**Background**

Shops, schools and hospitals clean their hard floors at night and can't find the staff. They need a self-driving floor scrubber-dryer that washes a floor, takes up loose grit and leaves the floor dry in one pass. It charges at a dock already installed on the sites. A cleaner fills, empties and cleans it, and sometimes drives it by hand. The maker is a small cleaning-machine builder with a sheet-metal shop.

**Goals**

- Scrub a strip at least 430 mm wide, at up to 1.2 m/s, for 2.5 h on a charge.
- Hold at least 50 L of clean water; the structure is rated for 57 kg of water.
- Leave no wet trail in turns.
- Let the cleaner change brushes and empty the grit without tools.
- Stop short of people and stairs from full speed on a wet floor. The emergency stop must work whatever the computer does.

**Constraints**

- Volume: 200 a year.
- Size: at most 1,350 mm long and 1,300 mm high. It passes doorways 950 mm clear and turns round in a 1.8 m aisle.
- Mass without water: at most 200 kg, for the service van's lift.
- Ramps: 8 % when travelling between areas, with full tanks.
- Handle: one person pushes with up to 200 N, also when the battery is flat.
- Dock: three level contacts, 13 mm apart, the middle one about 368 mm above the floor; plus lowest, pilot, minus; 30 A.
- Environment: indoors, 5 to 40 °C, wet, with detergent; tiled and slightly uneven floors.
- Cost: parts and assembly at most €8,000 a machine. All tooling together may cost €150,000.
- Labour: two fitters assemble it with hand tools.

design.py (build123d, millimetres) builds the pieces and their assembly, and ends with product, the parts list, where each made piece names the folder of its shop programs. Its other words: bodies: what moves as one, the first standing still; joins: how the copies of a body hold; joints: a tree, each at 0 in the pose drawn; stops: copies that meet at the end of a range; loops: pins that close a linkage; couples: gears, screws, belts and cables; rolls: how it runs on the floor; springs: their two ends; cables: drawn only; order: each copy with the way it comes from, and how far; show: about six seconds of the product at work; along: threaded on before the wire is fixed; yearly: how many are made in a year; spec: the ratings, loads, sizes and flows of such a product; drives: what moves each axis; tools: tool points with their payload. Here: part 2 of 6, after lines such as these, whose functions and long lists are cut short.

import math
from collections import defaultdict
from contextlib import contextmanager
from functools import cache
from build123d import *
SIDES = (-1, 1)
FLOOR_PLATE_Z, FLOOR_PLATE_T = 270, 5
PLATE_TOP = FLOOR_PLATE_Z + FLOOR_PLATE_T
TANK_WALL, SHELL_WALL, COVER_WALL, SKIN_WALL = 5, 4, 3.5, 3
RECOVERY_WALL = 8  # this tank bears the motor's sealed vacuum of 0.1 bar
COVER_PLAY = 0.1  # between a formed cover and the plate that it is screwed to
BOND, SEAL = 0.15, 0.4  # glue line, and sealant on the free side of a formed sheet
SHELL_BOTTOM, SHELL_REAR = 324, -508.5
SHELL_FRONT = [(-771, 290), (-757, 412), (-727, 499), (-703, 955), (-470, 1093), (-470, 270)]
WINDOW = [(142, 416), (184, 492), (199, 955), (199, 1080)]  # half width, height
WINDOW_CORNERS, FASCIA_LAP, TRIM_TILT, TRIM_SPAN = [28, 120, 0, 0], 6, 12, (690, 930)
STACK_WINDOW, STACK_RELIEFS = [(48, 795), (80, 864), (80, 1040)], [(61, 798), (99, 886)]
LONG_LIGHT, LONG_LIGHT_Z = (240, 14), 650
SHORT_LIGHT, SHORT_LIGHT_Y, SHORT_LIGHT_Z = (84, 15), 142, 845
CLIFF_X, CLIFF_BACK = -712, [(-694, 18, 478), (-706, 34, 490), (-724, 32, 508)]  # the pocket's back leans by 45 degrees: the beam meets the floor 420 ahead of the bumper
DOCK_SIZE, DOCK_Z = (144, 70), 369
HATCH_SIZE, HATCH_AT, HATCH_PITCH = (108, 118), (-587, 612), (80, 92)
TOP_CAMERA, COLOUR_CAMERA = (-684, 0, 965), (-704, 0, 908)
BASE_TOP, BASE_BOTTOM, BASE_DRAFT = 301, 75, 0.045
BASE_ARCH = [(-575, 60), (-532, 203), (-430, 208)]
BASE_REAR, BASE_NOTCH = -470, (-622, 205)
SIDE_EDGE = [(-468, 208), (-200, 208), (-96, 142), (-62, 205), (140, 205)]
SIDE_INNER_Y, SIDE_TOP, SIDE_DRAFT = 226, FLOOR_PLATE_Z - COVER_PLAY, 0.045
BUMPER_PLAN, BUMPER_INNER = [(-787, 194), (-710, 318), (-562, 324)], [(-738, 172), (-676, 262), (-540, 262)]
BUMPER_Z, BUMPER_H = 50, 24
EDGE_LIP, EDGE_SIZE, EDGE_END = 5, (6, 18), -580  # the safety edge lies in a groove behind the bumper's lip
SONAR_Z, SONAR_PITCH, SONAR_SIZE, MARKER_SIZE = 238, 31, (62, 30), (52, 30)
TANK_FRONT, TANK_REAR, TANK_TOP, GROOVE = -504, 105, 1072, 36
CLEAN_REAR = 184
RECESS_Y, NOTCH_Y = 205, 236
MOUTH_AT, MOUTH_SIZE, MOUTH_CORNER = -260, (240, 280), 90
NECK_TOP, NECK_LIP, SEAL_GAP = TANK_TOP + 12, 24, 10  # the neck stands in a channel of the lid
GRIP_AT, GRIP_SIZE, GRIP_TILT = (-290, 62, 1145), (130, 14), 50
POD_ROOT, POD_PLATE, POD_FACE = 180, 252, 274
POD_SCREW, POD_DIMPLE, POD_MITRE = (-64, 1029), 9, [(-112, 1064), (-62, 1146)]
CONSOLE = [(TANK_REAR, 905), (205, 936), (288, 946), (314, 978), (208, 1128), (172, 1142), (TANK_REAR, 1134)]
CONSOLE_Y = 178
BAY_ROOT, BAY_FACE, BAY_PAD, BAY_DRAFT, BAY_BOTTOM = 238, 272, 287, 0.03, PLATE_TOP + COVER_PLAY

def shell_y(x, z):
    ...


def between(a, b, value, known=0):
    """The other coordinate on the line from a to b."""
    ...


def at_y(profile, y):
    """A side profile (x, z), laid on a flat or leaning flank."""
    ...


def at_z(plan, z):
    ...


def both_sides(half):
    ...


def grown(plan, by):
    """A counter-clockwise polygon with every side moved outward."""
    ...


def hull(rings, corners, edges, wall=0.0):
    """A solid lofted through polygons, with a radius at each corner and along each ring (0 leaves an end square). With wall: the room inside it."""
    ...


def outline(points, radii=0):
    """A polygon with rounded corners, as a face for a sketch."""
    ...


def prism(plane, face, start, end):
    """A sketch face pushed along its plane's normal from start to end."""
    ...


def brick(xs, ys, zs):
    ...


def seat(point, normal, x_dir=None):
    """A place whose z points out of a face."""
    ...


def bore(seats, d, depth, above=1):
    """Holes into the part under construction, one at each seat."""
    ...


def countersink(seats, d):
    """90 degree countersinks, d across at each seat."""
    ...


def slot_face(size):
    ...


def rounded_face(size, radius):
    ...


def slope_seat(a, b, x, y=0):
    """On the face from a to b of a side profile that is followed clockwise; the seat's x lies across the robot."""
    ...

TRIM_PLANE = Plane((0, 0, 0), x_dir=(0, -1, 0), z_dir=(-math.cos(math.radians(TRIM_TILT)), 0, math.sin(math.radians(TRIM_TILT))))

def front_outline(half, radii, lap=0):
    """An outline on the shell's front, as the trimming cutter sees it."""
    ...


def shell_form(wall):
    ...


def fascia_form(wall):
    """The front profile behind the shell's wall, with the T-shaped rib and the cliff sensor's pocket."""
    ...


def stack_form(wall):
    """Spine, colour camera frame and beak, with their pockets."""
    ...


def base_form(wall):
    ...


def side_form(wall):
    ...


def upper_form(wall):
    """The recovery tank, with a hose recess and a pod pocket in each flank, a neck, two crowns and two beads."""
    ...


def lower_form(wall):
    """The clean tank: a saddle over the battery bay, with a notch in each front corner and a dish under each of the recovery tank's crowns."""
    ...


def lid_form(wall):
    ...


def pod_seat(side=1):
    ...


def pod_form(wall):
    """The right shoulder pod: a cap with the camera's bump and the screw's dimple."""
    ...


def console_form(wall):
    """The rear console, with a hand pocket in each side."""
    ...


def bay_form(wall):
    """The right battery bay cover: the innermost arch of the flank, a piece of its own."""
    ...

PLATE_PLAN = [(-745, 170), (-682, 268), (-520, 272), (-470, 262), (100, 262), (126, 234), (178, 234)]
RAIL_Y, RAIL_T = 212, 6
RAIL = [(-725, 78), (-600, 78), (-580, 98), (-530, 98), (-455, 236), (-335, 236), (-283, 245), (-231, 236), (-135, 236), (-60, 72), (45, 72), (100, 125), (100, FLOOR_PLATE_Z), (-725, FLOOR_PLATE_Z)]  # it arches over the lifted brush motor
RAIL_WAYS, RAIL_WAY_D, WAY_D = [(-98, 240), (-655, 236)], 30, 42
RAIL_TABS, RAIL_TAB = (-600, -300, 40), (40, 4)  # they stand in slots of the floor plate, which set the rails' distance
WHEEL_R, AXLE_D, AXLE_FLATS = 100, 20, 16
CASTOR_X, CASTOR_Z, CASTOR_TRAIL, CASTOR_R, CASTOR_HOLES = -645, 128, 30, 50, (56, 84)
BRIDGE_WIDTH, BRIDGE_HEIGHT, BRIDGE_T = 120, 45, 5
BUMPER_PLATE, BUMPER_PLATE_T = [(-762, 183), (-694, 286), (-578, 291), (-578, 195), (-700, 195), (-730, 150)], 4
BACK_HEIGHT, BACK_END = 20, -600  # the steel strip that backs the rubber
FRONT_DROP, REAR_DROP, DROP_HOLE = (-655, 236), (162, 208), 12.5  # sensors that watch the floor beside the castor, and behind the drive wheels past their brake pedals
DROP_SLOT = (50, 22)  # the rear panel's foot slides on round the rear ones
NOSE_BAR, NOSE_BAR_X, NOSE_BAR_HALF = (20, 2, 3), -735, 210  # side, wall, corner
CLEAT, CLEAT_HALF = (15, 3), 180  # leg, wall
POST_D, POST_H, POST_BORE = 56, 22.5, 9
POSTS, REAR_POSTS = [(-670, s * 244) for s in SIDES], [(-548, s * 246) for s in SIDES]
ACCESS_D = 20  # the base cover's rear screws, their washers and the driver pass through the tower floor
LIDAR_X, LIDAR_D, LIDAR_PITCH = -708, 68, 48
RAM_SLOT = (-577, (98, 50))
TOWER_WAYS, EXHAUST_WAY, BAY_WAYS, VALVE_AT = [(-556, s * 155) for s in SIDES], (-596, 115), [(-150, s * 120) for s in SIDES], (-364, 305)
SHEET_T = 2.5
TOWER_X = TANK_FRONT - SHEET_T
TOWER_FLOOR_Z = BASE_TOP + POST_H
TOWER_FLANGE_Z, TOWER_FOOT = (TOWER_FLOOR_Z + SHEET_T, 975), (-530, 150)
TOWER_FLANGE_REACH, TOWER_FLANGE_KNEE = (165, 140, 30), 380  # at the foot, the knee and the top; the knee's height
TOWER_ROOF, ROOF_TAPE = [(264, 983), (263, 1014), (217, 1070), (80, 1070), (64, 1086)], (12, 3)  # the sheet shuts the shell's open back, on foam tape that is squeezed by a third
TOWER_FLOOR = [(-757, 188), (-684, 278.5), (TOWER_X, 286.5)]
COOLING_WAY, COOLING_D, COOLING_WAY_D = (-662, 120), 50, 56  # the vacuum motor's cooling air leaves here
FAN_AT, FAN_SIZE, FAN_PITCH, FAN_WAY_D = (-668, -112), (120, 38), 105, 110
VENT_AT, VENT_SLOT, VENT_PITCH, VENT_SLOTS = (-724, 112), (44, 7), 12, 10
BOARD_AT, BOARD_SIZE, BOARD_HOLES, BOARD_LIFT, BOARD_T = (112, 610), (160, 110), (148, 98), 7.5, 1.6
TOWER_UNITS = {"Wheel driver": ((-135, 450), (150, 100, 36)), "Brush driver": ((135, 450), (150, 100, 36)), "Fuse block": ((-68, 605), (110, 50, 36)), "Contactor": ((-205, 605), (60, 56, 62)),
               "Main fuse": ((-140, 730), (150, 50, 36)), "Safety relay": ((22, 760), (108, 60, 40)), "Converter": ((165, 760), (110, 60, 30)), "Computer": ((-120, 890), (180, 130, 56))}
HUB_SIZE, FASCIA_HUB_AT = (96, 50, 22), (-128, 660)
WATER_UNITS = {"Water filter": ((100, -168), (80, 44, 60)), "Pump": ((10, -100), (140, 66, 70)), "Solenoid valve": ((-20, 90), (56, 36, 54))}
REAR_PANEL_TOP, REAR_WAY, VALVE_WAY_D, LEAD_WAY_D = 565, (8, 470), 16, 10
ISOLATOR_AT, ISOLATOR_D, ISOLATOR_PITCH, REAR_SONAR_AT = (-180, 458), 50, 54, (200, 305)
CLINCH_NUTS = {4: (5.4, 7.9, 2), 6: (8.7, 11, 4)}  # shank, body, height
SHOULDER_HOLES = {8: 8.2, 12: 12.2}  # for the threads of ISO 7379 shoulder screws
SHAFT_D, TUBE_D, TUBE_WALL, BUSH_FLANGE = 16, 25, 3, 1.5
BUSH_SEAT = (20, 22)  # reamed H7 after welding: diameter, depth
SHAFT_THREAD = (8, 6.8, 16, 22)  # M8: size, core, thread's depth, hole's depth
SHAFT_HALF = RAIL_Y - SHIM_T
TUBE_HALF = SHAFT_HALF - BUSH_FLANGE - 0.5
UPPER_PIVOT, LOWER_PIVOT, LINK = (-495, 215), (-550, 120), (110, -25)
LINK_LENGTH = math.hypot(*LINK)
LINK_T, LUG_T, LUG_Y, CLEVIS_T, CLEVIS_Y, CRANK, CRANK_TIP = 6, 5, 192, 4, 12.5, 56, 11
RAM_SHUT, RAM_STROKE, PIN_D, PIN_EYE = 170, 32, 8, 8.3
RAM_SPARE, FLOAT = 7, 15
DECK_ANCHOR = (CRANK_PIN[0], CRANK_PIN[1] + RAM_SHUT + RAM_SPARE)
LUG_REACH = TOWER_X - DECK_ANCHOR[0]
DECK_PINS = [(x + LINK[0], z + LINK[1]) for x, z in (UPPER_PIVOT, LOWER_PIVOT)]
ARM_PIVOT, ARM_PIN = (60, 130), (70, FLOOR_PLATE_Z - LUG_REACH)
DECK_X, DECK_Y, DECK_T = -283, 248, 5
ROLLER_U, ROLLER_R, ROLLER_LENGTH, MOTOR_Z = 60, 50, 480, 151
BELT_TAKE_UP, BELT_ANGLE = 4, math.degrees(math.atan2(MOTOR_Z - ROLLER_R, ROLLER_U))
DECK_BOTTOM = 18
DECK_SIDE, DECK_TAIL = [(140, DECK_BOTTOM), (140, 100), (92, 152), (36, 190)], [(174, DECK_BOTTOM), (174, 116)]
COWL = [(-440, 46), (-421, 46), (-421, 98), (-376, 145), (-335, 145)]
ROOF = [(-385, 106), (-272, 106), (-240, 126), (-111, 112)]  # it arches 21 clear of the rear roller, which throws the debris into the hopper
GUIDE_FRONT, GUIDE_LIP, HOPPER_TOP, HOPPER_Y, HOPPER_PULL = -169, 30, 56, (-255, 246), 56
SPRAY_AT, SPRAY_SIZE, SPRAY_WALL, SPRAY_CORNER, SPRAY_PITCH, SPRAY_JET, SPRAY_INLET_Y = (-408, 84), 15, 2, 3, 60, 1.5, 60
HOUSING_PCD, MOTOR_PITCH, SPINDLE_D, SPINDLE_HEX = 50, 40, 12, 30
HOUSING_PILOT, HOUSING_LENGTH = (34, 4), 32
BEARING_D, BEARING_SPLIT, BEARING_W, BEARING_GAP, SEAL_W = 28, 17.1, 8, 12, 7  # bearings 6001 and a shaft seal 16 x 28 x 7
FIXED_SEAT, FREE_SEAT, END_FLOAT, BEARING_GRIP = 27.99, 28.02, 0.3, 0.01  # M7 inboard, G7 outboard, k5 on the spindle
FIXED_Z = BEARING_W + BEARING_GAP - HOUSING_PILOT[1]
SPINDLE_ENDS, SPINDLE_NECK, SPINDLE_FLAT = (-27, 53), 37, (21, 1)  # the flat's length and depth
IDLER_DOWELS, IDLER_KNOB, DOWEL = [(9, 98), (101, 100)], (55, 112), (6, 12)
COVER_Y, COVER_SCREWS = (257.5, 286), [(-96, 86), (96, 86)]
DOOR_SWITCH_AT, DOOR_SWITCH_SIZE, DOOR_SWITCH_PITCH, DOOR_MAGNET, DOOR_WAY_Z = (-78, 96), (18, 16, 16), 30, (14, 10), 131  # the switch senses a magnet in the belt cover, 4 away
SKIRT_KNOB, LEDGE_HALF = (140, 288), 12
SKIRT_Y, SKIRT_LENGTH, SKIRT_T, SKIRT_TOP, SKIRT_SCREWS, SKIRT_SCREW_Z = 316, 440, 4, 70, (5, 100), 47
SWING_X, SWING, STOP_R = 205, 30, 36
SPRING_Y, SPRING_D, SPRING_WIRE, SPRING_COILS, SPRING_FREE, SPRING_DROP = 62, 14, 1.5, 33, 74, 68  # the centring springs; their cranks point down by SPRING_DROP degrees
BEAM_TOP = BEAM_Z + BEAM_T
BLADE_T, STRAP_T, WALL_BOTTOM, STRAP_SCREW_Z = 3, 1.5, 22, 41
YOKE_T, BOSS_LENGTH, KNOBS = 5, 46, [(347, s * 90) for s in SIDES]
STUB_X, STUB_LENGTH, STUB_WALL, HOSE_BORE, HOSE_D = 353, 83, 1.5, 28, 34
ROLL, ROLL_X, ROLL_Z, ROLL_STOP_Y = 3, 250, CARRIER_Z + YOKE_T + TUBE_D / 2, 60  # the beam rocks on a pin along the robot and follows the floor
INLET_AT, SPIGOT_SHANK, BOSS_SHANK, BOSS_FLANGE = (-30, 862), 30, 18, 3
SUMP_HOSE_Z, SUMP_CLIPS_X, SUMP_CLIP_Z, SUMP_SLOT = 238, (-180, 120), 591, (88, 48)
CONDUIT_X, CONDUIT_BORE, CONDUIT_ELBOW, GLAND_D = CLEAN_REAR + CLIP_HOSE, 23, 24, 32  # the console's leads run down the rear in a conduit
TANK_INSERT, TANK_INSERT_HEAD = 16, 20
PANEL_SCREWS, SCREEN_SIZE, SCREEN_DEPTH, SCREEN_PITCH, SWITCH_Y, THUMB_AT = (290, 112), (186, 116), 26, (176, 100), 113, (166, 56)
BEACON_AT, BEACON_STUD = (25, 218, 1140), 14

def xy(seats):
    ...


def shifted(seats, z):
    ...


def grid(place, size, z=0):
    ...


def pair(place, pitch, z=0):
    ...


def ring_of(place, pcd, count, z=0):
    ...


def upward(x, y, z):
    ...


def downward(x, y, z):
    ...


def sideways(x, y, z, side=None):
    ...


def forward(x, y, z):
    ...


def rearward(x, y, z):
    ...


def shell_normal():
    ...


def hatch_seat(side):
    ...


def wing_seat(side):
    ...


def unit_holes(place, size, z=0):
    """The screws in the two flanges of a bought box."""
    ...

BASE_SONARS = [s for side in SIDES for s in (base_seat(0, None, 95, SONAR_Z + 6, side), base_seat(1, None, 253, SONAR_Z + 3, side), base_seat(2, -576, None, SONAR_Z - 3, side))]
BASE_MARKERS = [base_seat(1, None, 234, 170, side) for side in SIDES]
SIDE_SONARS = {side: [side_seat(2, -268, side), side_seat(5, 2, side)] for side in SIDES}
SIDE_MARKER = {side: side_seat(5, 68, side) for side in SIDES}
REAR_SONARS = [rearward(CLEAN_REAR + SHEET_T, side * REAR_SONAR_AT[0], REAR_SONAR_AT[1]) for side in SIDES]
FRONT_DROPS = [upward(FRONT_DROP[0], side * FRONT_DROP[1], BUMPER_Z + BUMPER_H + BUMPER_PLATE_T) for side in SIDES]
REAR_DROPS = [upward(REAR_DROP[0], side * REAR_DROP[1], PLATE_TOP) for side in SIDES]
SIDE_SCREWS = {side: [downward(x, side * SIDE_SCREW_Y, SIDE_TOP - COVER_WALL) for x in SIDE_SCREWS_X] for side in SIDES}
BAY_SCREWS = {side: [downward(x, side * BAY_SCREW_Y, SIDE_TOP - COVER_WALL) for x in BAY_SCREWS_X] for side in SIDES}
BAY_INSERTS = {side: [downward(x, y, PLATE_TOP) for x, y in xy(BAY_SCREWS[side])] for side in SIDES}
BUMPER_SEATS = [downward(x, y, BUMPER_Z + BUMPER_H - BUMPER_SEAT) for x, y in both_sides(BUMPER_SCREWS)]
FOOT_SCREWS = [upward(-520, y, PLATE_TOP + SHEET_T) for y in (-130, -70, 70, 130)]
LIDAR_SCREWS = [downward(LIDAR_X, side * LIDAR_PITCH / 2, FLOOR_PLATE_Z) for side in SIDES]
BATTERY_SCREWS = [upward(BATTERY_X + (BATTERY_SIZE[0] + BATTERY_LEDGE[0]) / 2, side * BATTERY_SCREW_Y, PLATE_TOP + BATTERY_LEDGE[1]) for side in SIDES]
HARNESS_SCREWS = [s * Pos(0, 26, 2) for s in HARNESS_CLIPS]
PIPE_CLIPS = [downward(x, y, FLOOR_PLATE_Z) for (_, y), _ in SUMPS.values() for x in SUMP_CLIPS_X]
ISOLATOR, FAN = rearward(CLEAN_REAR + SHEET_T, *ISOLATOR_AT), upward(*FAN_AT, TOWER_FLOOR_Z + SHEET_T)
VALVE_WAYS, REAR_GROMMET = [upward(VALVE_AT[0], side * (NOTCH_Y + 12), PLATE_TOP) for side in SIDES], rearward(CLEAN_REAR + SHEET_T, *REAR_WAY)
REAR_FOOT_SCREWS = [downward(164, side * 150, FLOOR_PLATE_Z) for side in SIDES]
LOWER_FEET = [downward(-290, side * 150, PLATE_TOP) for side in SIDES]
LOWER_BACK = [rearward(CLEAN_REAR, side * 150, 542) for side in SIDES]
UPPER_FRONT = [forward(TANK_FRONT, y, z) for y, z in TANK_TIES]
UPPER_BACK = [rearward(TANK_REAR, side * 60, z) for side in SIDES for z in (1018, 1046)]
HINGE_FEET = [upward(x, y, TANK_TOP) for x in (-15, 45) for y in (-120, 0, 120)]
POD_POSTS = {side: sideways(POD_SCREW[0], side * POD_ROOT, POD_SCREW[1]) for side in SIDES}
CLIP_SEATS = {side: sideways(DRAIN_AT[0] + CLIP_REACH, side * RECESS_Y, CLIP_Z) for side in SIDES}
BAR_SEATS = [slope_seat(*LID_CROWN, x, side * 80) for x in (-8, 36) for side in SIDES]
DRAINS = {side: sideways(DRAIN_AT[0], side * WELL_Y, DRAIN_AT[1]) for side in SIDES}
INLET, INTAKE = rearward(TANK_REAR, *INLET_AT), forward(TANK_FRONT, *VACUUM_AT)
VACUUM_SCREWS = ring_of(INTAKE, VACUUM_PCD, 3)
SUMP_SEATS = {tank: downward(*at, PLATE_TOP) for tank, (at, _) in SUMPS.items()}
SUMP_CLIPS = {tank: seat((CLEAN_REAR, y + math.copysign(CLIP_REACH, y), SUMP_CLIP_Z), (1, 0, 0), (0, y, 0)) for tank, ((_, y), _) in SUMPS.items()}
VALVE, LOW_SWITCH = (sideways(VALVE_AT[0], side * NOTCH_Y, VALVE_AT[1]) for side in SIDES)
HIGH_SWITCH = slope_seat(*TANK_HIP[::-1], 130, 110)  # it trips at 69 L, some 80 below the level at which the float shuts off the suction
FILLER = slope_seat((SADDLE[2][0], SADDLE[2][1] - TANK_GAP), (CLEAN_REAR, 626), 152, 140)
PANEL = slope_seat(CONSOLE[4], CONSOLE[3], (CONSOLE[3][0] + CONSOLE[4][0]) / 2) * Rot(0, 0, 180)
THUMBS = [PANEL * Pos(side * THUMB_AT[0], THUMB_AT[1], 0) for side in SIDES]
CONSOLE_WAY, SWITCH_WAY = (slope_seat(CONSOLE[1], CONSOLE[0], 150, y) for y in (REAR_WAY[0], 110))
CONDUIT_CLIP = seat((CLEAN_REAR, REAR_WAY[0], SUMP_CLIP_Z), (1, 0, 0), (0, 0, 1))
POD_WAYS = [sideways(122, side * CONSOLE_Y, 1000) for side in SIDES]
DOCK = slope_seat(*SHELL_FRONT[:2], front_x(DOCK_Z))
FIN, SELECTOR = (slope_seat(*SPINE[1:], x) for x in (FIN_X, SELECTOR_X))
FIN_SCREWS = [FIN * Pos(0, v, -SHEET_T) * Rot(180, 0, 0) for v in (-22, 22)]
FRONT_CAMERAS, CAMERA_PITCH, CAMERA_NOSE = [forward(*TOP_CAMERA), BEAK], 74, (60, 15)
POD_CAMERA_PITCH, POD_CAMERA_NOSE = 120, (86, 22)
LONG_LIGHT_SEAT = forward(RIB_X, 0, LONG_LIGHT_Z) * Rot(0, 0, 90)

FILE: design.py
CLIFF = slope_seat(CLIFF_BACK[0][::2], CLIFF_BACK[2][::2], CLIFF_X)
FASCIA_HUB = slope_seat(*SHELL_FRONT[2:4], between(*SHELL_FRONT[2:4], FASCIA_HUB_AT[1], 1), FASCIA_HUB_AT[0]) * Pos(0, 0, -SHELL_WALL - SKIN_WALL - 2 * BOND) * Rot(0, 180, 0)
CONSOLE_HUB = PANEL * Pos(0, 0, SHEET_T - SCREEN_DEPTH) * Rot(0, 180, 0)
BOARD = forward(TOWER_X, *BOARD_AT)
DECK_SIDES = [Pos(DECK_X, 0, 0) * Rot(0, 0, turn) for turn in (0, 180)]
STOP_ANGLE = math.radians(SWING) + math.asin((CLEVIS_Y + CLEVIS_T + 6.5) / STOP_R)
SWING_STOPS = [(SWING_X - STOP_R * math.cos(STOP_ANGLE), side * STOP_R * math.sin(STOP_ANGLE)) for side in SIDES]
SPRING_POSTS = [(SWING_X, side * SPRING_Y) for side in SIDES]
SPRING_WAY = (math.cos(math.radians(SPRING_DROP)), -math.sin(math.radians(SPRING_DROP)))
SPRING_START = (ARM_PIVOT[0] + CRANK * SPRING_WAY[0] + CRANK_TIP, ARM_PIVOT[1] + CRANK * SPRING_WAY[1])
SPRING_LENGTH = SWING_X - 8 - SPRING_START[0]
ROLL_PIN = rearward(ROLL_X, 0, ROLL_Z)
ROLL_STOP_Z = ROLL_Z + (ROLL_STOP_Y * math.sin(math.radians(ROLL)) - TUBE_D / 2 + 6.5) / math.cos(math.radians(ROLL))
ROLL_STOPS = [rearward(ROLL_X, side * ROLL_STOP_Y, ROLL_STOP_Z) for side in SIDES]
MOTOR_SCREWS = grid(sideways(0, -DECK_Y - DECK_T, MOTOR_Z), (MOTOR_PITCH, MOTOR_PITCH))
DOOR_SWITCH, DOOR_WAY = (sideways(DOOR_SWITCH_AT[0], -DECK_Y - DECK_T, z) for z in (DOOR_SWITCH_AT[1], DOOR_WAY_Z))
SKIRT_HOLES = [((k - (SKIRT_SCREWS[0] - 1) / 2) * SKIRT_SCREWS[1], SKIRT_SCREW_Z) for k in range(SKIRT_SCREWS[0])]


# ---------------------------------------------------------------- features

BASE = (Align.CENTER, Align.CENTER, Align.MIN)


def holes(points, d):
    """Round holes in the sketch under construction."""
    with Locations(*points):
        Circle(d / 2, mode=Mode.SUBTRACT)


def symmetric(half):
    return [*half, *((-u, v) for u, v in reversed(half))]


def along_y(face, y0, y1):
    return prism(Plane.XZ, face, -y1, -y0)


def rod(d, start, end):
    way = Vector(end) - Vector(start)
    return Solid.make_cylinder(d / 2, way.length, Plane(start, z_dir=way))


def turned(profile, radii=0):
    """A solid of revolution about z from (radius, z) points."""
    return Solid.revolve(Plane.XZ * outline(profile, radii), 360, Axis.Z)


def bent_section(line, t, radius):
    """The section of a bent sheet whose metal lies to the left of the line."""
    inner = grown(line, -t)
    for end, (a, b) in ((0, line[:2]), (-1, line[-2:])):
        n = Vector(a[1] - b[1], b[0] - a[0]).normalized() * t
        inner[end] = (line[end][0] + n.X, line[end][1] + n.Y)
    left = [(Vector(b) - Vector(a)).cross(Vector(c) - Vector(b)).Z > 0 for a, b, c in zip(line, line[1:], line[2:])]
    return outline([*line, *inner[::-1]], [0, *(radius + t * k for k in left), 0, 0, *(radius + t * (not k) for k in left[::-1]), 0])


def flange_plane(edge, radius, angle):
    return Plane(edge.location * Pos(0, 0, radius) * Rot(0, -angle, 0) * Pos(0, 0, -radius))


def flange(edge, leg, radii, t, radius, angle=90):
    """A bend and its leg. edge lies on the inner face, x outward and z into the bend; the leg's first and last points are on the bend."""
    root = Face(Wire.make_polygon([edge.from_local_coords((0, y, z)) for y, z in ((leg[0][1], 0), (leg[-1][1], 0), (leg[-1][1], -t), (leg[0][1], -t))]))
    return [Solid.revolve(root, angle, Axis(edge.from_local_coords((0, 0, radius)), -edge.y_dir)), prism(flange_plane(edge, radius, angle), outline(leg, radii), -t, 0)]


def tab(length, half):
    return [(0, -half), (length, -half), (length, half), (0, half)]


def trim(cuts):
    """Routed openings and edges: (plane, outline, from, to) along the cutter."""
    add([prism(*cut) for cut in cuts], mode=Mode.SUBTRACT)


def wall_of(form, wall):
    add(form(0))
    add(form(wall), mode=Mode.SUBTRACT)


# ---------------------------------------------------------------- covers

SHELL_BOX = ((-800, SHELL_REAR), (-320, 320), (SHELL_BOTTOM, 1120))
PLUS_Y, MINUS_Y = Plane((0, 0, 0), (1, 0, 0), (0, 1, 0)), Plane.XZ
RIVET_NUT_D, SOCKET_WAY = 9, 50  # rivet nut M6, and the opening through which a charging socket is plugged in


def from_side(profile, side, radii=0):
    return outline([(x, -side * z) for x, z in profile], radii)


def shell_cuts():
    return [(TRIM_PLANE, front_outline(WINDOW, WINDOW_CORNERS), *TRIM_SPAN), (Plane(DOCK), rounded_face((DOCK_SIZE[0] - 12, DOCK_SIZE[1] - 12), 6), -10, 5)]


def make_front_shell():
    with BuildPart() as shell:
        wall_of(shell_form, SHELL_WALL)
        add(brick(*SHELL_BOX), mode=Mode.INTERSECT)
        trim(shell_cuts())
        bore([s for side in SIDES for s in grid(hatch_seat(side), HATCH_PITCH)], 5, 8)
        bore([hatch_seat(side) for side in SIDES], SOCKET_WAY, 8)
    return shell.part


def fascia_edge():
    return TRIM_PLANE, front_outline(WINDOW, WINDOW_CORNERS, FASCIA_LAP), *TRIM_SPAN


def fascia_cuts():
    lights = [*((forward(*wing_seat(side).position), SHORT_LIGHT) for side in SIDES), (LONG_LIGHT_SEAT, LONG_LIGHT)]
    return [(TRIM_PLANE, front_outline(STACK_WINDOW, [8, 8, 8]), *TRIM_SPAN), *((Plane(s), slot_face((w + 1, h + 1)), -14, 10) for s, (w, h) in lights)]


def make_fascia():
    with BuildPart() as fascia:
        wall_of(fascia_form, SKIN_WALL)
        add(brick(*SHELL_BOX), mode=Mode.INTERSECT)
        add(prism(*fascia_edge()), mode=Mode.INTERSECT)
        trim(fascia_cuts())
        bore([CLIFF], 13, 6)
    return fascia.part


def stack_windows():
    """The two depth cameras' slots, drafted for the cavity's steel."""
    size = (CAMERA_NOSE[0] + 2, CAMERA_NOSE[1] + 2)
    centres = [(s * Pos(0, 0, -SHEET_T / 2)).position for s in FRONT_CAMERAS]
    return [Solid.make_loft([(Plane(forward(*c)).offset(z) * slot_face((size[0] + z / 10, size[1] + z / 10))).outer_wire() for z in (-8, 8)]) for c in centres]


def stack_seat():
    """The fascia with its glue line, and more room in the inside corners where the formed sheet leaves a radius."""
    return [fascia_form(-BOND), *(fascia_form(-2 * SEAL) & rod(12, (-740, y, z), (-690, y, z)) for y, z in symmetric(STACK_RELIEFS))]


def make_sensor_stack():
    with BuildPart() as stack:
        wall_of(stack_form, SHEET_T)
        add(brick(*SHELL_BOX), mode=Mode.INTERSECT)
        for room in stack_seat():
            add(room, mode=Mode.SUBTRACT)
        add(stack_windows(), mode=Mode.SUBTRACT)
        bore([s for camera in FRONT_CAMERAS for s in pair(camera, CAMERA_PITCH)], 3.4, 4)
        bore([forward(*COLOUR_CAMERA)], 14.5, 4)
        bore([SELECTOR], 22.5, 4)
        bore(FIN_SCREWS, 4.5, 4)
        bore([FIN], 10, 4)
    return stack.part


def base_top_cuts():
    """The notch for the tower runs on round the lidar, so that the cover slides off forward past both."""
    r = LIDAR_D / 2 + 3
    notch, radii = both_sides([(LIDAR_X - r, r), (BASE_NOTCH[0], r), BASE_NOTCH, (SHELL_REAR, BASE_NOTCH[1]), (SHELL_REAR, 296), (BASE_REAR + 24, 296)]), [r - 3, 10, 10, 0, 0, 0]
    return [(Plane.XY.offset(BASE_TOP), outline(notch, radii + radii[::-1]), -12, 2)]


def base_flank_cuts(side):
    """The arch over the brush deck, and the step that the recovery tank's corner stands in."""
    arch = [*BASE_ARCH, (BASE_ARCH[2][0], BASE_ARCH[0][1])]
    step = [(SHELL_REAR, FLOOR_PLATE_Z), (BASE_REAR + 24, FLOOR_PLATE_Z), (BASE_REAR + 24, BASE_TOP + 24), (SHELL_REAR, BASE_TOP + 24)]
    return [(PLUS_Y if side > 0 else MINUS_Y, from_side(profile, side, radii), 275, 320) for profile, radii in ((arch, [0, 42, 0, 0]), (step, [8, 0, 0, 0]))]


def make_base_cover():
    with BuildPart() as cover:
        wall_of(base_form, COVER_WALL)
        add(brick((-800, BASE_REAR), (-320, 320), (BASE_BOTTOM, 320)), mode=Mode.INTERSECT)
        trim(base_top_cuts() + base_flank_cuts(-1) + base_flank_cuts(1))
        bore([s for sonar in BASE_SONARS for s in pair(sonar, SONAR_PITCH)], 22.5, 6)
        bore(BASE_MARKERS, 10.5, 6)
        bore([upward(x, y, BASE_TOP) for x, y in POSTS + REAR_POSTS], 9, 6)
    return cover.part


def side_cuts(side=1):
    lower = [(SIDE_EDGE[0][0] - 20, SIDE_EDGE[0][1]), *SIDE_EDGE[1:], (SIDE_EDGE[-1][0], 110), (SIDE_EDGE[0][0] - 20, 110)]
    return [(PLUS_Y if side > 0 else MINUS_Y, from_side(lower, side, [0, 40, 5, 50, 0, 0, 0]), SIDE_INNER_Y - 0.5, 312)]


def side_cover(side):
    with BuildPart() as cover:
        wall_of(side_form, COVER_WALL)
        add(brick((SIDE_EDGE[0][0], 200), (SIDE_INNER_Y, 320), (130, 300)), mode=Mode.INTERSECT)
        trim(side_cuts())
        bore([s for sonar in SIDE_SONARS[1] for s in pair(sonar, SONAR_PITCH)], 22.5, 6)
        bore([SIDE_MARKER[1]], 10.5, 6)
        bore(SIDE_SCREWS[1], 4.5, 6)
        bore(BAY_SCREWS[1], 6.6, 6)
        bore([upward(VALVE_AT[0], NOTCH_Y + 14, FLOOR_PLATE_Z)], 18, 6)
        if side < 0:
            mirror(about=Plane.XZ, mode=Mode.REPLACE)
    return cover.part


def make_left_side_cover():
    return side_cover(-1)


def make_right_side_cover():
    return side_cover(1)


def bay_cover(side):
    with BuildPart() as cover:
        wall_of(bay_form, SKIN_WALL)
        add(brick((-250, 250), (BAY_ROOT, 300), (250, 520)), mode=Mode.INTERSECT)
        bore(BAY_INSERTS[1], RIVET_NUT_D, 6)
        if side < 0:
            mirror(about=Plane.XZ, mode=Mode.REPLACE)
    return cover.part


def make_left_bay_cover():
    return bay_cover(-1)


def make_right_bay_cover():
    return bay_cover(1)


def pod_cuts(side=1):
    (x0, z0), (x1, z1) = POD_MITRE
    corner = from_side([(x0 - 30, z0), (x0, z0), (x1, z1), (x1, z1 + 30), (x0 - 30, z1 + 30)], side)
    return [(Plane(pod_seat(side)), slot_face((POD_CAMERA_NOSE[0] + 2, POD_CAMERA_NOSE[1] + 2)), -7, 3), (PLUS_Y if side > 0 else MINUS_Y, corner, POD_ROOT - 0.5, POD_PLATE + 2)]


BEACON_WAY = seat((BEACON_AT[0], BEACON_AT[1] - 6, 1113), (0, 49, 70))


def pod(side):
    with BuildPart() as cap:
        wall_of(pod_form, SKIN_WALL)
        add(brick((-200, 200), (POD_ROOT + BOND, 320), (750, 1200)), mode=Mode.INTERSECT)
        trim(pod_cuts())
        bore(pair(pod_seat(), POD_CAMERA_PITCH), 3.4, 6)
        bore(shifted([POD_POSTS[1]], POD_PLATE - POD_DIMPLE - POD_ROOT), 6.6, 6)
        if side > 0:
            bore([BEACON_WAY], 12, 8, 4)
        else:
            mirror(about=Plane.XZ, mode=Mode.REPLACE)
    return cap.part


def make_left_pod():
    return pod(-1)


def make_right_pod():
    return pod(1)


@cache
def belt_cover_form(wall):
    """A faceted tray over the pulleys, with a small hood for the motor's shaft."""
    root, face = COVER_Y[0] - 8, COVER_Y[1] - COVER_PLAY
    tray = [([(117, 17), (117, 122), (96, 142)], root), ([(115, 19), (115, 119), (94, 138)], face - 12), ([(112, 21), (112, 108), (100, 116)], face)]
    hood = [([(54, 100), (24, 176)], root), ([(51, 102), (21, 172)], face - 5)]
    with BuildPart() as form:
        add(hull([at_y(symmetric(half), -y) for half, y in tray], 10, [0, 5, 4], wall))
        add(hull([at_y(symmetric(half), -y) for half, y in hood], 14, [0, 4], wall))
    return form.part


def make_belt_cover():
    with BuildPart() as cover:
        wall_of(belt_cover_form, SKIN_WALL)
        add(brick((-130, 130), (-COVER_Y[0], -300), (0, 200)), mode=Mode.INTERSECT)
        bore([sideways(u, -COVER_Y[1], z) for u, z in COVER_SCREWS], 5.5, 5)
    return cover.part


def edge_band(inset, width, low, high):
    """A band along the bumper's outline, so far inside it."""
    outer, inner = (outline(grown(both_sides(BUMPER_PLAN), by), [50 - by, 50 - by, 0, 0, 50 - by, 50 - by]) for by in (inset, inset + width))
    return (prism(Plane.XY, outer, low, high) - prism(Plane.XY, inner, low, high)) & brick((-800, EDGE_END), (-330, 330), (low, high))


def bumper_grooves(low):
    """The safety edge's groove, and the way of its lead."""
    width, depth = EDGE_SIZE
    return edge_band(EDGE_LIP, width, low, BUMPER_Z + depth) + brick((EDGE_END - 9, EDGE_END - 3), (BUMPER_INNER[1][1] - 1, BUMPER_PLAN[2][1] - EDGE_LIP - width / 2), (low, BUMPER_Z + 12))


def make_bumper():
    plan = both_sides(BUMPER_PLAN)
    with BuildPart() as bumper:
        add(hull([at_z(plan, BUMPER_Z), at_z(plan, BUMPER_Z + BUMPER_H)], [50, 50, 16, 16, 50, 50], [11, 11]))
        add(prism(Plane.XY, outline(both_sides(BUMPER_INNER), [8, 8, 0, 0, 8, 8]), 0, 100), mode=Mode.SUBTRACT)
        add(bumper_grooves(BUMPER_Z - 1), mode=Mode.SUBTRACT)
        bore(BUMPER_SEATS, 8.7, 20)
        bore(BUMPER_SEATS, 13, 0, 20)
    return bumper.part


# ---------------------------------------------------------------- tanks

UPPER_INSERTS = [*UPPER_FRONT, *VACUUM_SCREWS, *UPPER_BACK, *HINGE_FEET, *POD_POSTS.values(), *CLIP_SEATS.values()]
LOWER_INSERTS = [*LOWER_FEET, *LOWER_BACK, *SUMP_CLIPS.values(), CONDUIT_CLIP]
UPPER_DRAINS = [*DRAINS.values(), SUMP_SEATS["Recovery"]]


def insert_holes(seats, wall):
    """For blind inserts that are spin-welded flush into the wall, which leaves it tight."""
    bore(seats, TANK_INSERT, wall + 3)
    countersink(seats, TANK_INSERT_HEAD)


def mouth_cuts():
    return [(Plane(upward(MOUTH_AT, 0, NECK_TOP)), rounded_face(MOUTH_SIZE, MOUTH_CORNER), -RECOVERY_WALL - 3, 2)]


def make_recovery_tank():
    with BuildPart() as tank:
        wall_of(upper_form, RECOVERY_WALL)
        trim(mouth_cuts())
        insert_holes(UPPER_INSERTS, RECOVERY_WALL)
        bore([INTAKE, INLET, *UPPER_DRAINS], SPIGOT_SHANK, RECOVERY_WALL + 3)
        bore([HIGH_SWITCH], BOSS_SHANK, RECOVERY_WALL + 3)
    return tank.part


def make_clean_tank():
    with BuildPart() as tank:
        wall_of(lower_form, TANK_WALL)
        insert_holes(LOWER_INSERTS, TANK_WALL)
        bore([SUMP_SEATS["Clean"]], SPIGOT_SHANK, 8)
        bore([VALVE, LOW_SWITCH], BOSS_SHANK, 8)
        bore([FILLER], 44, 8)
    return tank.part


def grip_cuts():
    """A finger slot in the inner face of each hump."""
    x, y, z = GRIP_AT
    return [(Plane(Pos(x, side * y, z) * Rot(side * (90 - GRIP_TILT), 0, 0)), slot_face(GRIP_SIZE), -16, 12) for side in SIDES]


def make_lid():
    with BuildPart() as lid:
        wall_of(lid_form, TANK_WALL)
        trim(grip_cuts())
        bore(BAR_SEATS, RIVET_NUT_D, 8)
    return lid.part


def console_cuts():
    return [(Plane(PANEL), rounded_face((2 * SWITCH_Y + 36, 118), 12), -9, 2)]


def make_console():
    with BuildPart() as console:
        wall_of(console_form, TANK_WALL)
        trim(console_cuts())
        bore(grid(PANEL, PANEL_SCREWS), RIVET_NUT_D, 8)
        bore(shifted(UPPER_BACK, TANK_WALL), 6.6, 8)
        bore([CONSOLE_WAY], GLAND_D + 0.5, 8)
        bore([SWITCH_WAY], LEAD_WAY_D, 8)
        bore(POD_WAYS + THUMBS, 13, 8)
    return console.part


# ---------------------------------------------------------------- chassis and tower

def make_floor_plate():
    water = [s for (x, y), size in WATER_UNITS.values() for s in unit_holes(downward(x, y, 0), size)]
    with BuildPart() as plate:
        with BuildSketch(Plane.XY.offset(FLOOR_PLATE_Z)):
            add(outline(both_sides(PLATE_PLAN), 8))
            with Locations((RAM_SLOT[0], 0)):
                RectangleRounded(*RAM_SLOT[1], 8, mode=Mode.SUBTRACT)
            holes([*TOWER_WAYS, *BAY_WAYS, EXHAUST_WAY], WAY_D)
            with Locations(*both_sides([(x, RAIL_Y + RAIL_T / 2) for x in RAIL_TABS])):
                Rectangle(RAIL_TAB[0] + 0.4, RAIL_T + 0.4, mode=Mode.SUBTRACT)
            with Locations(*((x + (SUMP_SLOT[0] - SUMP_SLOT[1]) / 2, y) for x, y in xy(SUMP_SEATS.values()))):
                SlotOverall(*SUMP_SLOT, mode=Mode.SUBTRACT)
            holes(xy(REAR_DROPS), DROP_HOLE)
            holes(xy(VALVE_WAYS), VALVE_WAY_D)
            holes(POSTS + REAR_POSTS + xy(FOOT_SCREWS), 9)
            holes(xy(LOWER_FEET + REAR_FOOT_SCREWS + BAY_SCREWS[-1] + BAY_SCREWS[1]), 6.6)
            holes(xy(LIDAR_SCREWS), 5.5)
            holes(xy(BATTERY_SCREWS), 5)
            holes(xy(water + HARNESS_SCREWS + PIPE_CLIPS + SIDE_SCREWS[-1] + SIDE_SCREWS[1]), 4)
        extrude(amount=FLOOR_PLATE_T)
    return plate.part


def make_rail():
    with BuildPart() as rail:
        with BuildSketch(Plane.XZ):
            add(outline(RAIL, [0, 10, 10, 15, 30, 60, 80, 60, 40, 30, 25, 25, 0, 0]))
            with Locations(*((x, FLOOR_PLATE_Z) for x in RAIL_TABS)):
                Rectangle(*RAIL_TAB, align=(Align.CENTER, Align.MIN))
            holes([UPPER_PIVOT, LOWER_PIVOT, ARM_PIVOT], 9)
            holes(RAIL_WAYS, RAIL_WAY_D)
            with BuildSketch(mode=Mode.PRIVATE) as axle:
                Circle(AXLE_D / 2 + 0.15)
                Rectangle(AXLE_FLATS + 0.3, 30, mode=Mode.INTERSECT)
            with Locations((0, WHEEL_R)):
                add(axle.sketch, mode=Mode.SUBTRACT)
        extrude(amount=RAIL_T)
    return rail.part


def make_castor_bridge():
    half = BRIDGE_WIDTH / 2
    with BuildPart() as bridge:
        with BuildSketch(Plane.XZ):
            add(bent_section([(-half, BRIDGE_HEIGHT), (-half, 0), (half, 0), (half, BRIDGE_HEIGHT)], BRIDGE_T, 6))
        extrude(amount=RAIL_Y, both=True)
        bore(grid(downward(0, 0, 0), CASTOR_HOLES), 9, 8)
    return bridge.part


def make_bumper_plate():
    with BuildPart() as plate:
        with BuildSketch(Plane.XY.offset(BUMPER_Z + BUMPER_H)):
            add(outline(both_sides(BUMPER_PLATE), 8))
            holes(xy(BUMPER_SEATS), 6.6)
            holes(xy(FRONT_DROPS), DROP_HOLE)
        extrude(amount=BUMPER_PLATE_T)
    return plate.part


def make_bumper_back():
    half = [(BACK_END, BUMPER_INNER[1][1]), *BUMPER_INNER[1::-1]]
    with BuildPart() as back:
        with BuildSketch(Plane.XY.offset(BUMPER_Z + BUMPER_H)):
            add(bent_section(both_sides(half), BUMPER_PLATE_T, BUMPER_PLATE_T))
        extrude(amount=-BACK_HEIGHT)
    return back.part


def box_tube(side, wall, corner, half):
    with BuildPart() as bar:
        with BuildSketch(Plane.XZ):
            RectangleRounded(side, side, corner)
            RectangleRounded(side - 2 * wall, side - 2 * wall, corner - wall, mode=Mode.SUBTRACT)
        extrude(amount=half, both=True)
    return bar.part


def make_nose_bar():
    return box_tube(*NOSE_BAR, NOSE_BAR_HALF)


def make_battery_cleat():
    leg, wall = CLEAT
    with BuildPart() as cleat:
        with BuildSketch(Plane.XZ):
            Rectangle(leg, wall, align=Align.MIN)
            Rectangle(wall, leg, align=Align.MIN)
        extrude(amount=CLEAT_HALF, both=True)
    return cleat.part


def make_ram_lug():
    low, tail, end = -FLOAT - 10, 20 - LUG_REACH, TOWER_FLOOR_Z + SHEET_T - DECK_ANCHOR[1]
    with BuildPart() as lug:
        with BuildSketch():
            add(outline([(-LUG_REACH, end), (tail, end), (tail, low), (12, low), (12, 11), (-LUG_REACH, 30)], [0, 0, 3, 8, 8, 0]))
            with Locations((0, -FLOAT / 2)):
                SlotCenterToCenter(FLOAT, PIN_EYE, rotation=90, mode=Mode.SUBTRACT)
        extrude(amount=CLEVIS_T / 2, both=True)
    return lug.part


def make_post():
    r, h = POST_D / 2, POST_H
    with BuildPart() as post:
        add(turned([(POST_BORE / 2, 0), (r - 0.5, 0), (r, 0.5), (r, h - 0.5), (r - 0.5, h), (POST_BORE / 2, h)]))
    return post.part


def tower_edge(side):
    """Where a side flange leaves the back panel: it lies against the shell's leaning wall."""
    n, z = shell_normal(), TOWER_FLANGE_Z[0]
    y = shell_y(TANK_FRONT - 2 * SHEET_T, z) - (SHELL_WALL + 2 * SHEET_T + 0.05) / n.Y
    return Plane((TOWER_X, side * y, z), x_dir=(0, side * n.Y, n.Z), z_dir=(-1, 0, 0))

def make_tower():
    n, (toe, knee, tip) = shell_normal(), TOWER_FLANGE_REACH
    height, angle = TOWER_FLANGE_Z[1] - TOWER_FLANGE_Z[0], math.degrees(math.acos(n.X))
    rise = (-n.X * toe - SHEET_T) * n.Z  # the flange leans, and its toe stands on the floor
    low, high = (tower_edge(1).from_local_coords((0, -v, 0)) for v in (0, height))
    foot_z = PLATE_TOP + 2 * SHEET_T
    half = [(TOWER_FOOT[1], foot_z), (TOWER_FOOT[1] + 10, foot_z + 10), (BASE_NOTCH[1] - 5, foot_z + 10), (BASE_NOTCH[1] - 5, TOWER_FLOOR_Z - 16), (low.Y - 6, TOWER_FLOOR_Z - 16), (low.Y, low.Z), (high.Y, high.Z), *TOWER_ROOF]
    with BuildPart() as tower:
        with BuildSketch(Plane.YZ.offset(TOWER_X)):
            add(outline(symmetric(half)))
        extrude(amount=SHEET_T)
        for side in SIDES:
            leg = [(0, 0), (toe, rise), (knee, TOWER_FLANGE_KNEE), (tip, height), (0, height)]
            add(flange(tower_edge(side), [(u, -side * v) for u, v in leg], [0, 0, 20, 8, 0], SHEET_T, SHEET_T, angle))
        add(flange(Plane((TOWER_X, 0, foot_z), x_dir=(0, 0, -1), z_dir=(-1, 0, 0)), tab(TOWER_X - SHEET_T - TOWER_FOOT[0], TOWER_FOOT[1]), [0, 5, 5, 0], SHEET_T, SHEET_T))
        bore(FOOT_SCREWS, 9, 4)
        bore(shifted(UPPER_FRONT + VACUUM_SCREWS, SHEET_T), 6.6, 4)
        bore(shifted([INTAKE], SHEET_T), 50, 4)
        bore([s for at, size in TOWER_UNITS.values() for s in unit_holes(forward(TOWER_X, *at), size)], 4, 4)
        bore(grid(BOARD, BOARD_HOLES), 4.2, 4)
        bore([s for side in SIDES for s in grid(hatch_seat(side), HATCH_PITCH)], CLINCH_NUTS[4][0], 10)
        bore([hatch_seat(side) for side in SIDES], SOCKET_WAY, 10)
    return tower.part


def make_tower_floor():
    with BuildPart() as floor:
        with BuildSketch(Plane.XY.offset(TOWER_FLOOR_Z)):
            add(outline(both_sides(TOWER_FLOOR), [12, 12, 0, 0, 12, 12]))
            with Locations((RAM_SLOT[0], 0)):
                RectangleRounded(*RAM_SLOT[1], 8, mode=Mode.SUBTRACT)
            holes([(LIDAR_X, 0)], LIDAR_D + 6)
            holes([*TOWER_WAYS, EXHAUST_WAY], WAY_D)
            holes([COOLING_WAY], COOLING_WAY_D)
            holes([FAN_AT], FAN_WAY_D)
            holes(xy(grid(FAN, (FAN_PITCH, FAN_PITCH))), 4)
            with Locations(VENT_AT), GridLocations(0, VENT_PITCH, 1, VENT_SLOTS):
                SlotOverall(*VENT_SLOT, mode=Mode.SUBTRACT)
            holes(POSTS, 9)
            holes(REAR_POSTS, ACCESS_D)
        extrude(amount=SHEET_T)
    return floor.part


def make_rear_panel():
    outer = CLEAN_REAR + SHEET_T
    with BuildPart() as panel:
        with BuildSketch(Plane.XZ):
            add(bent_section([(150, PLATE_TOP), (outer, PLATE_TOP), (outer, REAR_PANEL_TOP)], SHEET_T, SHEET_T))
        extrude(amount=BAY_ROOT - 4, both=True)
        with BuildSketch(Plane.XY.offset(PLATE_TOP)):
            with Locations(*((x - (DROP_SLOT[0] - DROP_SLOT[1]) / 2, y) for x, y in xy(REAR_DROPS))):
                SlotOverall(*DROP_SLOT)
        extrude(amount=SHEET_T, mode=Mode.SUBTRACT)
        bore(shifted(REAR_FOOT_SCREWS, -FLOOR_PLATE_T), CLINCH_NUTS[6][0], 4)
        bore(shifted(LOWER_BACK, SHEET_T), 6.6, 4)
        bore([REAR_GROMMET], RAIL_WAY_D, 4)
        bore([ISOLATOR], ISOLATOR_D + 1, 4)
        bore(grid(ISOLATOR, (ISOLATOR_PITCH, ISOLATOR_PITCH)), CLINCH_NUTS[4][0], 4)
        bore([s for sonar in REAR_SONARS for s in pair(sonar, SONAR_PITCH)], 22.5, 4)
        with BuildSketch(Plane(rearward(outer, 0, 375))):
            with GridLocations(130, 20, 3, 5):
                SlotOverall(100, 6)
        extrude(amount=-SHEET_T, mode=Mode.SUBTRACT)
    return panel.part


def make_console_panel():
    line = [tuple((PANEL * Pos(0, -74, 0)).position)[::2], CONSOLE[4], CONSOLE[5], (118, between(CONSOLE[5], CONSOLE[6], 118))]
    with BuildPart() as panel:
        with BuildSketch(Plane.XZ):
            add(bent_section(line[::-1], SHEET_T, 3))
        extrude(amount=CONSOLE_Y, both=True)
        add(prism(Plane(PANEL), rounded_face((SCREEN_SIZE[0] - 22, SCREEN_SIZE[1] - 22), 4), -1, 4), mode=Mode.SUBTRACT)
        bore(grid(PANEL, PANEL_SCREWS, SHEET_T), 6.6, 4)
        bore(grid(PANEL, SCREEN_PITCH, SHEET_T), CLINCH_NUTS[4][0], 4)
        bore(pair(PANEL, 2 * SWITCH_Y, SHEET_T), 22.5, 4)
        bore(shifted(THUMBS, SHEET_T), 6.6, 4)
    return panel.part


# ---------------------------------------------------------------- lifts

def make_pivot_shaft():
    r, half = SHAFT_D / 2, SHAFT_HALF
    with BuildPart() as shaft:
        add(turned([(0, -half), (r - 0.5, -half), (r, 0.5 - half), (r, half - 0.5), (r - 0.5, half), (0, half)]))
        for end in (upward(0, 0, half), downward(0, 0, -half)):
            add(end * tapped_hole(*SHAFT_THREAD), mode=Mode.SUBTRACT)
    return shaft.part


def tapped_hole(d, core, thread, depth):
    return turned([(0, 1), (d / 2, 1), (d / 2, -thread), (core / 2, -thread), (core / 2, -depth), (0, -depth - 0.3 * core)])


def tube(d, wall, start, end):
    with BuildPart() as length:
        with BuildSketch(Plane.XY.offset(start)):
            Circle(d / 2)
            Circle(d / 2 - wall, mode=Mode.SUBTRACT)
        extrude(amount=end - start)
    return length.part


def make_pivot_tube():
    with BuildPart() as spar:
        add(tube(TUBE_D, TUBE_WALL, -TUBE_HALF, TUBE_HALF))
        bore([upward(0, 0, TUBE_HALF), downward(0, 0, -TUBE_HALF)], *BUSH_SEAT)
    return spar.part


def make_swing_boss():
    with BuildPart() as boss:
        add(tube(TUBE_D, TUBE_WALL, 0, BOSS_LENGTH))
        bore([upward(0, 0, BOSS_LENGTH)], BUSH_SEAT[0], BOSS_LENGTH)
    return boss.part


def make_suction_stub():
    return tube(HOSE_BORE, STUB_WALL, 0, STUB_LENGTH)


def lever(length, eye, tip, t):
    """A flat lever that is welded on a pivot tube."""
    lean = math.asin((20 - tip) / length)
    s, c = math.sin(lean), math.cos(lean)
    with BuildPart() as arm:
        with BuildSketch():
            with BuildLine():
                Line((20 * s, -20 * c), (length + tip * s, -tip * c))
                ThreePointArc((length + tip * s, -tip * c), (length + tip, 0), (length + tip * s, tip * c))
                Line((length + tip * s, tip * c), (20 * s, 20 * c))
                ThreePointArc((20 * s, 20 * c), (-20, 0), (20 * s, -20 * c))
            make_face()
            holes([(0, 0)], TUBE_D + 0.3)
            holes([(length, 0)], eye)
        extrude(amount=t / 2, both=True)
    return arm.part


def make_deck_link():
    return lever(LINK_LENGTH, 12, 13, LINK_T)


def make_crank():
    return lever(CRANK, PIN_EYE, CRANK_TIP, CLEVIS_T)


def make_arm_cheek():
    low = BEAM_TOP + YOKE_T + 3
    with BuildPart() as cheek:
        with BuildSketch(Plane.XZ):
            add(outline([(36, 112), (150, low), (SWING_X + 4, low), (SWING_X + 4, low + 34), (92, 152), (81, ARM_PIN[1] + 12), (59, ARM_PIN[1] + 12)], [18, 30, 3, 3, 20, 9, 9]))
            holes([ARM_PIVOT], TUBE_D + 0.3)
            holes([ARM_PIN], PIN_EYE)
        extrude(amount=CLEVIS_T / 2, both=True)
    return cheek.part


PIN_GRIP, PIN_HEAD, CLIP_GROOVE = 2 * (CLEVIS_Y + CLEVIS_T) + 0.6, (12, 3), (6, 0.8)  # for E-clip DIN 6799 6
CENTRE_HOLE = 2.5


def centre_hole(z):
    return [(0, z + CENTRE_HOLE), (CENTRE_HOLE * math.tan(math.radians(30)), z)]


def make_clevis_pin():
    r, (head, height), (groove, width) = PIN_D / 2, PIN_HEAD, CLIP_GROOVE
    end = -PIN_GRIP - width - 2.5
    with BuildPart() as pin:
        add(turned([(0, height), (head / 2, height), (head / 2, 0), (r, 0), (r, -PIN_GRIP), (groove / 2, -PIN_GRIP), (groove / 2, -PIN_GRIP - width), (r, -PIN_GRIP - width), (r, end + 0.5), (r - 0.5, end), *centre_hole(end)[::-1]]))
    return pin.part


# ---------------------------------------------------------------- brush deck

def housing_holes(u):
    return xy(ring_of(Pos(u, ROLLER_R), HOUSING_PCD, 3))


def deck_side(side):
    """The rear lies toward +x on the left side and toward -x on the right."""
    front = [(-u, z) for u, z in DECK_SIDE[::-1]]
    with BuildPart() as plate:
        with BuildSketch(Plane.XZ.offset(DECK_Y)):
            add(outline([(-side * u, z) for u, z in (*DECK_TAIL, *DECK_SIDE[2:], *front)], 8))
            if side < 0:  # the hopper slides out here
                with Locations((ROLLER_U + 40, 0)):
                    Rectangle(80, HOPPER_TOP + 2, align=Align.MIN, mode=Mode.SUBTRACT)
            with Locations((ROLLER_U, 0)):
                SlotCenterToCenter(2 * ROLLER_R, 2 * ROLLER_R + 4, rotation=90, mode=Mode.SUBTRACT)
            holes([(-ROLLER_U, ROLLER_R)], HOUSING_PILOT[0] + 0.2)
            for points, width in (([(0, MOTOR_Z)], 25.5), (xy(grid(Pos(0, MOTOR_Z), (MOTOR_PITCH, MOTOR_PITCH))), 5.5)):
                with Locations(*points):
                    SlotCenterToCenter(2 * BELT_TAKE_UP, width, rotation=BELT_ANGLE, mode=Mode.SUBTRACT)
            holes(xy(pair(Pos(*DOOR_SWITCH_AT), DOOR_SWITCH_PITCH)), 4)
            holes([(DOOR_SWITCH_AT[0], DOOR_WAY_Z)], LEAD_WAY_D)
            holes(housing_holes(-ROLLER_U), 5.5)
            holes(IDLER_DOWELS, DOWEL[0])
            holes([IDLER_KNOB], 5)
            holes([(side * (DECK_X - SPRAY_AT[0]), SPRAY_AT[1])], 8)  # the spray bar is flushed through these
        extrude(amount=DECK_T)
    return plate.part


def make_left_deck_side():
    return deck_side(-1)


def make_right_deck_side():
    return deck_side(1)


def make_idler_plate():
    with BuildPart() as plate:  # it sits on two dowels, under one knob
        with BuildSketch(Plane.XZ.offset(DECK_Y + DECK_T)):
            add(outline([(1, 23), (111, 23), (111, 108), (98, 122), (24, 122), (1, 104)], 8))
            holes([(ROLLER_U, ROLLER_R)], HOUSING_PILOT[0] + 0.2)
            holes([*housing_holes(ROLLER_U), IDLER_KNOB], 5.5)
            holes(IDLER_DOWELS, DOWEL[0] + 0.1)
        extrude(amount=DECK_T)
    return plate.part


def make_skirt_ledge():
    """Its root lies along x, and its knob stands at x = 0."""
    reach, half = SKIRT_KNOB[1] - DECK_Y - DECK_T, LEDGE_HALF
    with BuildPart() as ledge:
        with BuildSketch():
            add(outline([(-20, 0), (0, 0), (half, reach - half), (half, reach + half), (-half, reach + half), (-20, reach - half)], [0, 0, 6, 6, 6, 6]))
            holes([(0, reach)], 6)
        extrude(amount=DECK_T / 2, both=True)
    return ledge.part


def make_deck_cowl():
    with BuildPart() as cowl:
        with BuildSketch(Plane.XZ):
            add(bent_section(COWL[::-1], SHEET_T, SHEET_T))
        extrude(amount=DECK_Y, both=True)
        bore([forward(COWL[1][0], SPRAY_INLET_Y, SPRAY_AT[1])], 13, 4)
    return cowl.part


def make_deck_roof():
    with BuildPart() as roof:
        with BuildSketch(Plane.XZ):
            add(bent_section(ROOF[::-1], SHEET_T, SHEET_T))
        extrude(amount=DECK_Y, both=True)
    return roof.part


def make_hopper_guide():
    """The deck's rear wall, with the trough in which the hopper slides."""
    rear, top = ROOF[-1]
    with BuildPart() as guide:
        with BuildSketch(Plane.XZ):
            add(bent_section([(GUIDE_FRONT, GUIDE_LIP), (GUIDE_FRONT, DECK_BOTTOM), (rear, DECK_BOTTOM), (rear, top - SHEET_T)], STRAP_T, STRAP_T))
        extrude(amount=DECK_Y, both=True)
    return guide.part


def make_hopper():
    """A drawer that drains at its corners. Its pull reaches to the left skirt, which keeps it in."""
    t, (left, right) = STRAP_T, HOPPER_Y
    front, rear, floor = GUIDE_FRONT + t + 0.5, ROOF[-1][0] - t - 0.5, DECK_BOTTOM + 2 * t
    middle, half, wall = (front + rear) / 2, (rear - front) / 2 - 3 * t, HOPPER_TOP - floor - t
    with BuildPart() as tray:
        add(along_y(bent_section([(front, HOPPER_TOP), (front, floor - t), (rear, floor - t), (rear, HOPPER_TOP)], t, t), left + 4 * t, right - 4 * t))
        add(brick((middle - half, middle + half), (left + 2 * t, right - 2 * t), (floor - t, floor)))
        add(flange(Plane((middle, right - 2 * t, floor), (0, 1, 0), (0, 0, 1)), tab(wall, half), [0, 4, 4, 0], t, t))
        add(flange(Plane((middle, left + 2 * t, floor), (0, -1, 0), (0, 0, 1)), tab(wall - 2 * t, half), 0, t, t))
        add(flange(Plane((middle, left, HOPPER_TOP - 2 * t), (0, 0, 1), (0, -1, 0)), tab(HOPPER_PULL - t, half), [0, 8, 8, 0], t, t))
        bore([upward(middle, left - HOPPER_PULL + 22, HOPPER_TOP)], 24, t + 1)
    return tray.part


def make_deck_lug():
    with BuildPart() as lug:
        with BuildSketch(Plane.XZ):
            add(outline([(COWL[1][0], 62), *COWL[2:4], (-352, COWL[3][1]), (-372, 204), (-397, 204), (-456, 102), (-450, 80)], [0, 0, 0, 0, 10, 12, 12, 10]))
            holes(DECK_PINS, SHOULDER_HOLES[8])
        extrude(amount=LUG_T / 2, both=True)
    return lug.part


def make_spray_bar():
    with BuildPart() as bar:
        add(box_tube(SPRAY_SIZE, SPRAY_WALL, SPRAY_CORNER, DECK_Y))
        bore([downward(0, (k - 3.5) * SPRAY_PITCH, -SPRAY_SIZE / 2) for k in range(8)], SPRAY_JET, 3)
        bore([forward(-SPRAY_SIZE / 2, SPRAY_INLET_Y, 0)], 4, 3)
    return bar.part


HOUSING_FLANGE, HOUSING_D, HOUSING_BORE = (60, 8), 38, 24


def make_bearing_housing():
    """The inboard bearing is pressed in behind the seal; the outboard one slides in its seat."""
    (flange_d, flange_t), (pilot_d, pilot), end = HOUSING_FLANGE, HOUSING_PILOT, HOUSING_LENGTH
    fixed, free, shoulder = FIXED_SEAT / 2, FREE_SEAT / 2, BEARING_W - pilot + END_FLOAT
    outside = [(pilot_d / 2 - 0.5, -pilot), (pilot_d / 2, 0.5 - pilot), (pilot_d / 2, 0), (flange_d / 2, 0), (flange_d / 2, flange_t), (HOUSING_D / 2, flange_t), (HOUSING_D / 2, end - 0.5), (HOUSING_D / 2 - 0.5, end)]
    inside = [(fixed + 0.4, end), (fixed, end - 0.4), (fixed, FIXED_Z), (HOUSING_BORE / 2, FIXED_Z), (HOUSING_BORE / 2, shoulder), (free, shoulder), (free, 0.4 - pilot), (free + 0.4, -pilot)]
    with BuildPart() as housing:
        add(turned(outside + inside))
        bore(ring_of(Pos(), HOUSING_PCD, 3, flange_t), 5, flange_t + 1)
    return housing.part


SPINDLE_COLLAR = 16


def turned_spindle():
    r, collar, shoulder, (tail, head) = SPINDLE_D / 2, SPINDLE_COLLAR / 2, FIXED_Z + BEARING_W, SPINDLE_ENDS
    with BuildPart() as spindle:
        add(turned([*centre_hole(tail), (r - 0.5, tail), (r, tail + 0.5), (r, shoulder), (collar - 0.5, shoulder), (collar, shoulder + 0.5), (collar, SPINDLE_NECK), (0, SPINDLE_NECK)]))
        with BuildSketch(Plane.XY.offset(SPINDLE_NECK)):
            RegularPolygon(SPINDLE_HEX / 2, 6, major_radius=False)
        extrude(amount=head - SPINDLE_NECK)
    return spindle.part


def make_roller_spindle():
    r, tail, (length, depth) = SPINDLE_D / 2, SPINDLE_ENDS[0], SPINDLE_FLAT
    with BuildPart() as spindle:
        add(turned_spindle())
        add(brick((-r, r), (r - depth, r), (tail, tail + length)), mode=Mode.SUBTRACT)  # for the set screw of the pulley or collar
    return spindle.part


def make_skirt_carrier():
    """It carries skirt and belt cover as one door, whose two forks slide out from under the loosened knobs."""
    t, half, (u, y), fork = SHEET_T, SKIRT_LENGTH / 2, SKIRT_KNOB, LEDGE_HALF
    outer, inner, root, tip, lug = 2 * t - SKIRT_Y, 18 - SKIRT_Y, -COVER_Y[1] - 2 * t, 14 - y, COVER_SCREWS[1][0]
    plan = [(half, outer), (half, inner), (u + fork, inner), (u + fork, tip), (u - fork, tip), (u - fork, inner), (lug + 10, inner), (lug + 10, root), (lug - 10, root), (lug - 10, inner)]
    radii = [0, 4, 3, 4, 4, 3, 3, 0, 0, 3]
    with BuildPart() as carrier:
        with BuildSketch(Plane.XY.offset(SKIRT_TOP)):
            add(outline(symmetric(plan), radii + radii[::-1]))
            with Locations(*symmetric([(u, 10 - y)])):
                SlotCenterToCenter(20, 6.6, rotation=90, mode=Mode.SUBTRACT)
        extrude(amount=-t)
        add(flange(Plane((0, outer, SKIRT_TOP - t), (0, -1, 0), (0, 0, -1)), tab(35, half), [0, 4, 4, 0], t, t))
        for x, _ in COVER_SCREWS:
            add(flange(Plane((x, root, SKIRT_TOP), (0, 1, 0), (0, 0, 1)), tab(24, 10), [0, 5, 5, 0], t, t))
        bore([sideways(x, -SKIRT_Y, z) for x, z in SKIRT_HOLES], 5.5, 4)
        bore([sideways(x, -COVER_Y[1] - t, z) for x, z in COVER_SCREWS], 5.5, 4)
    return carrier.part
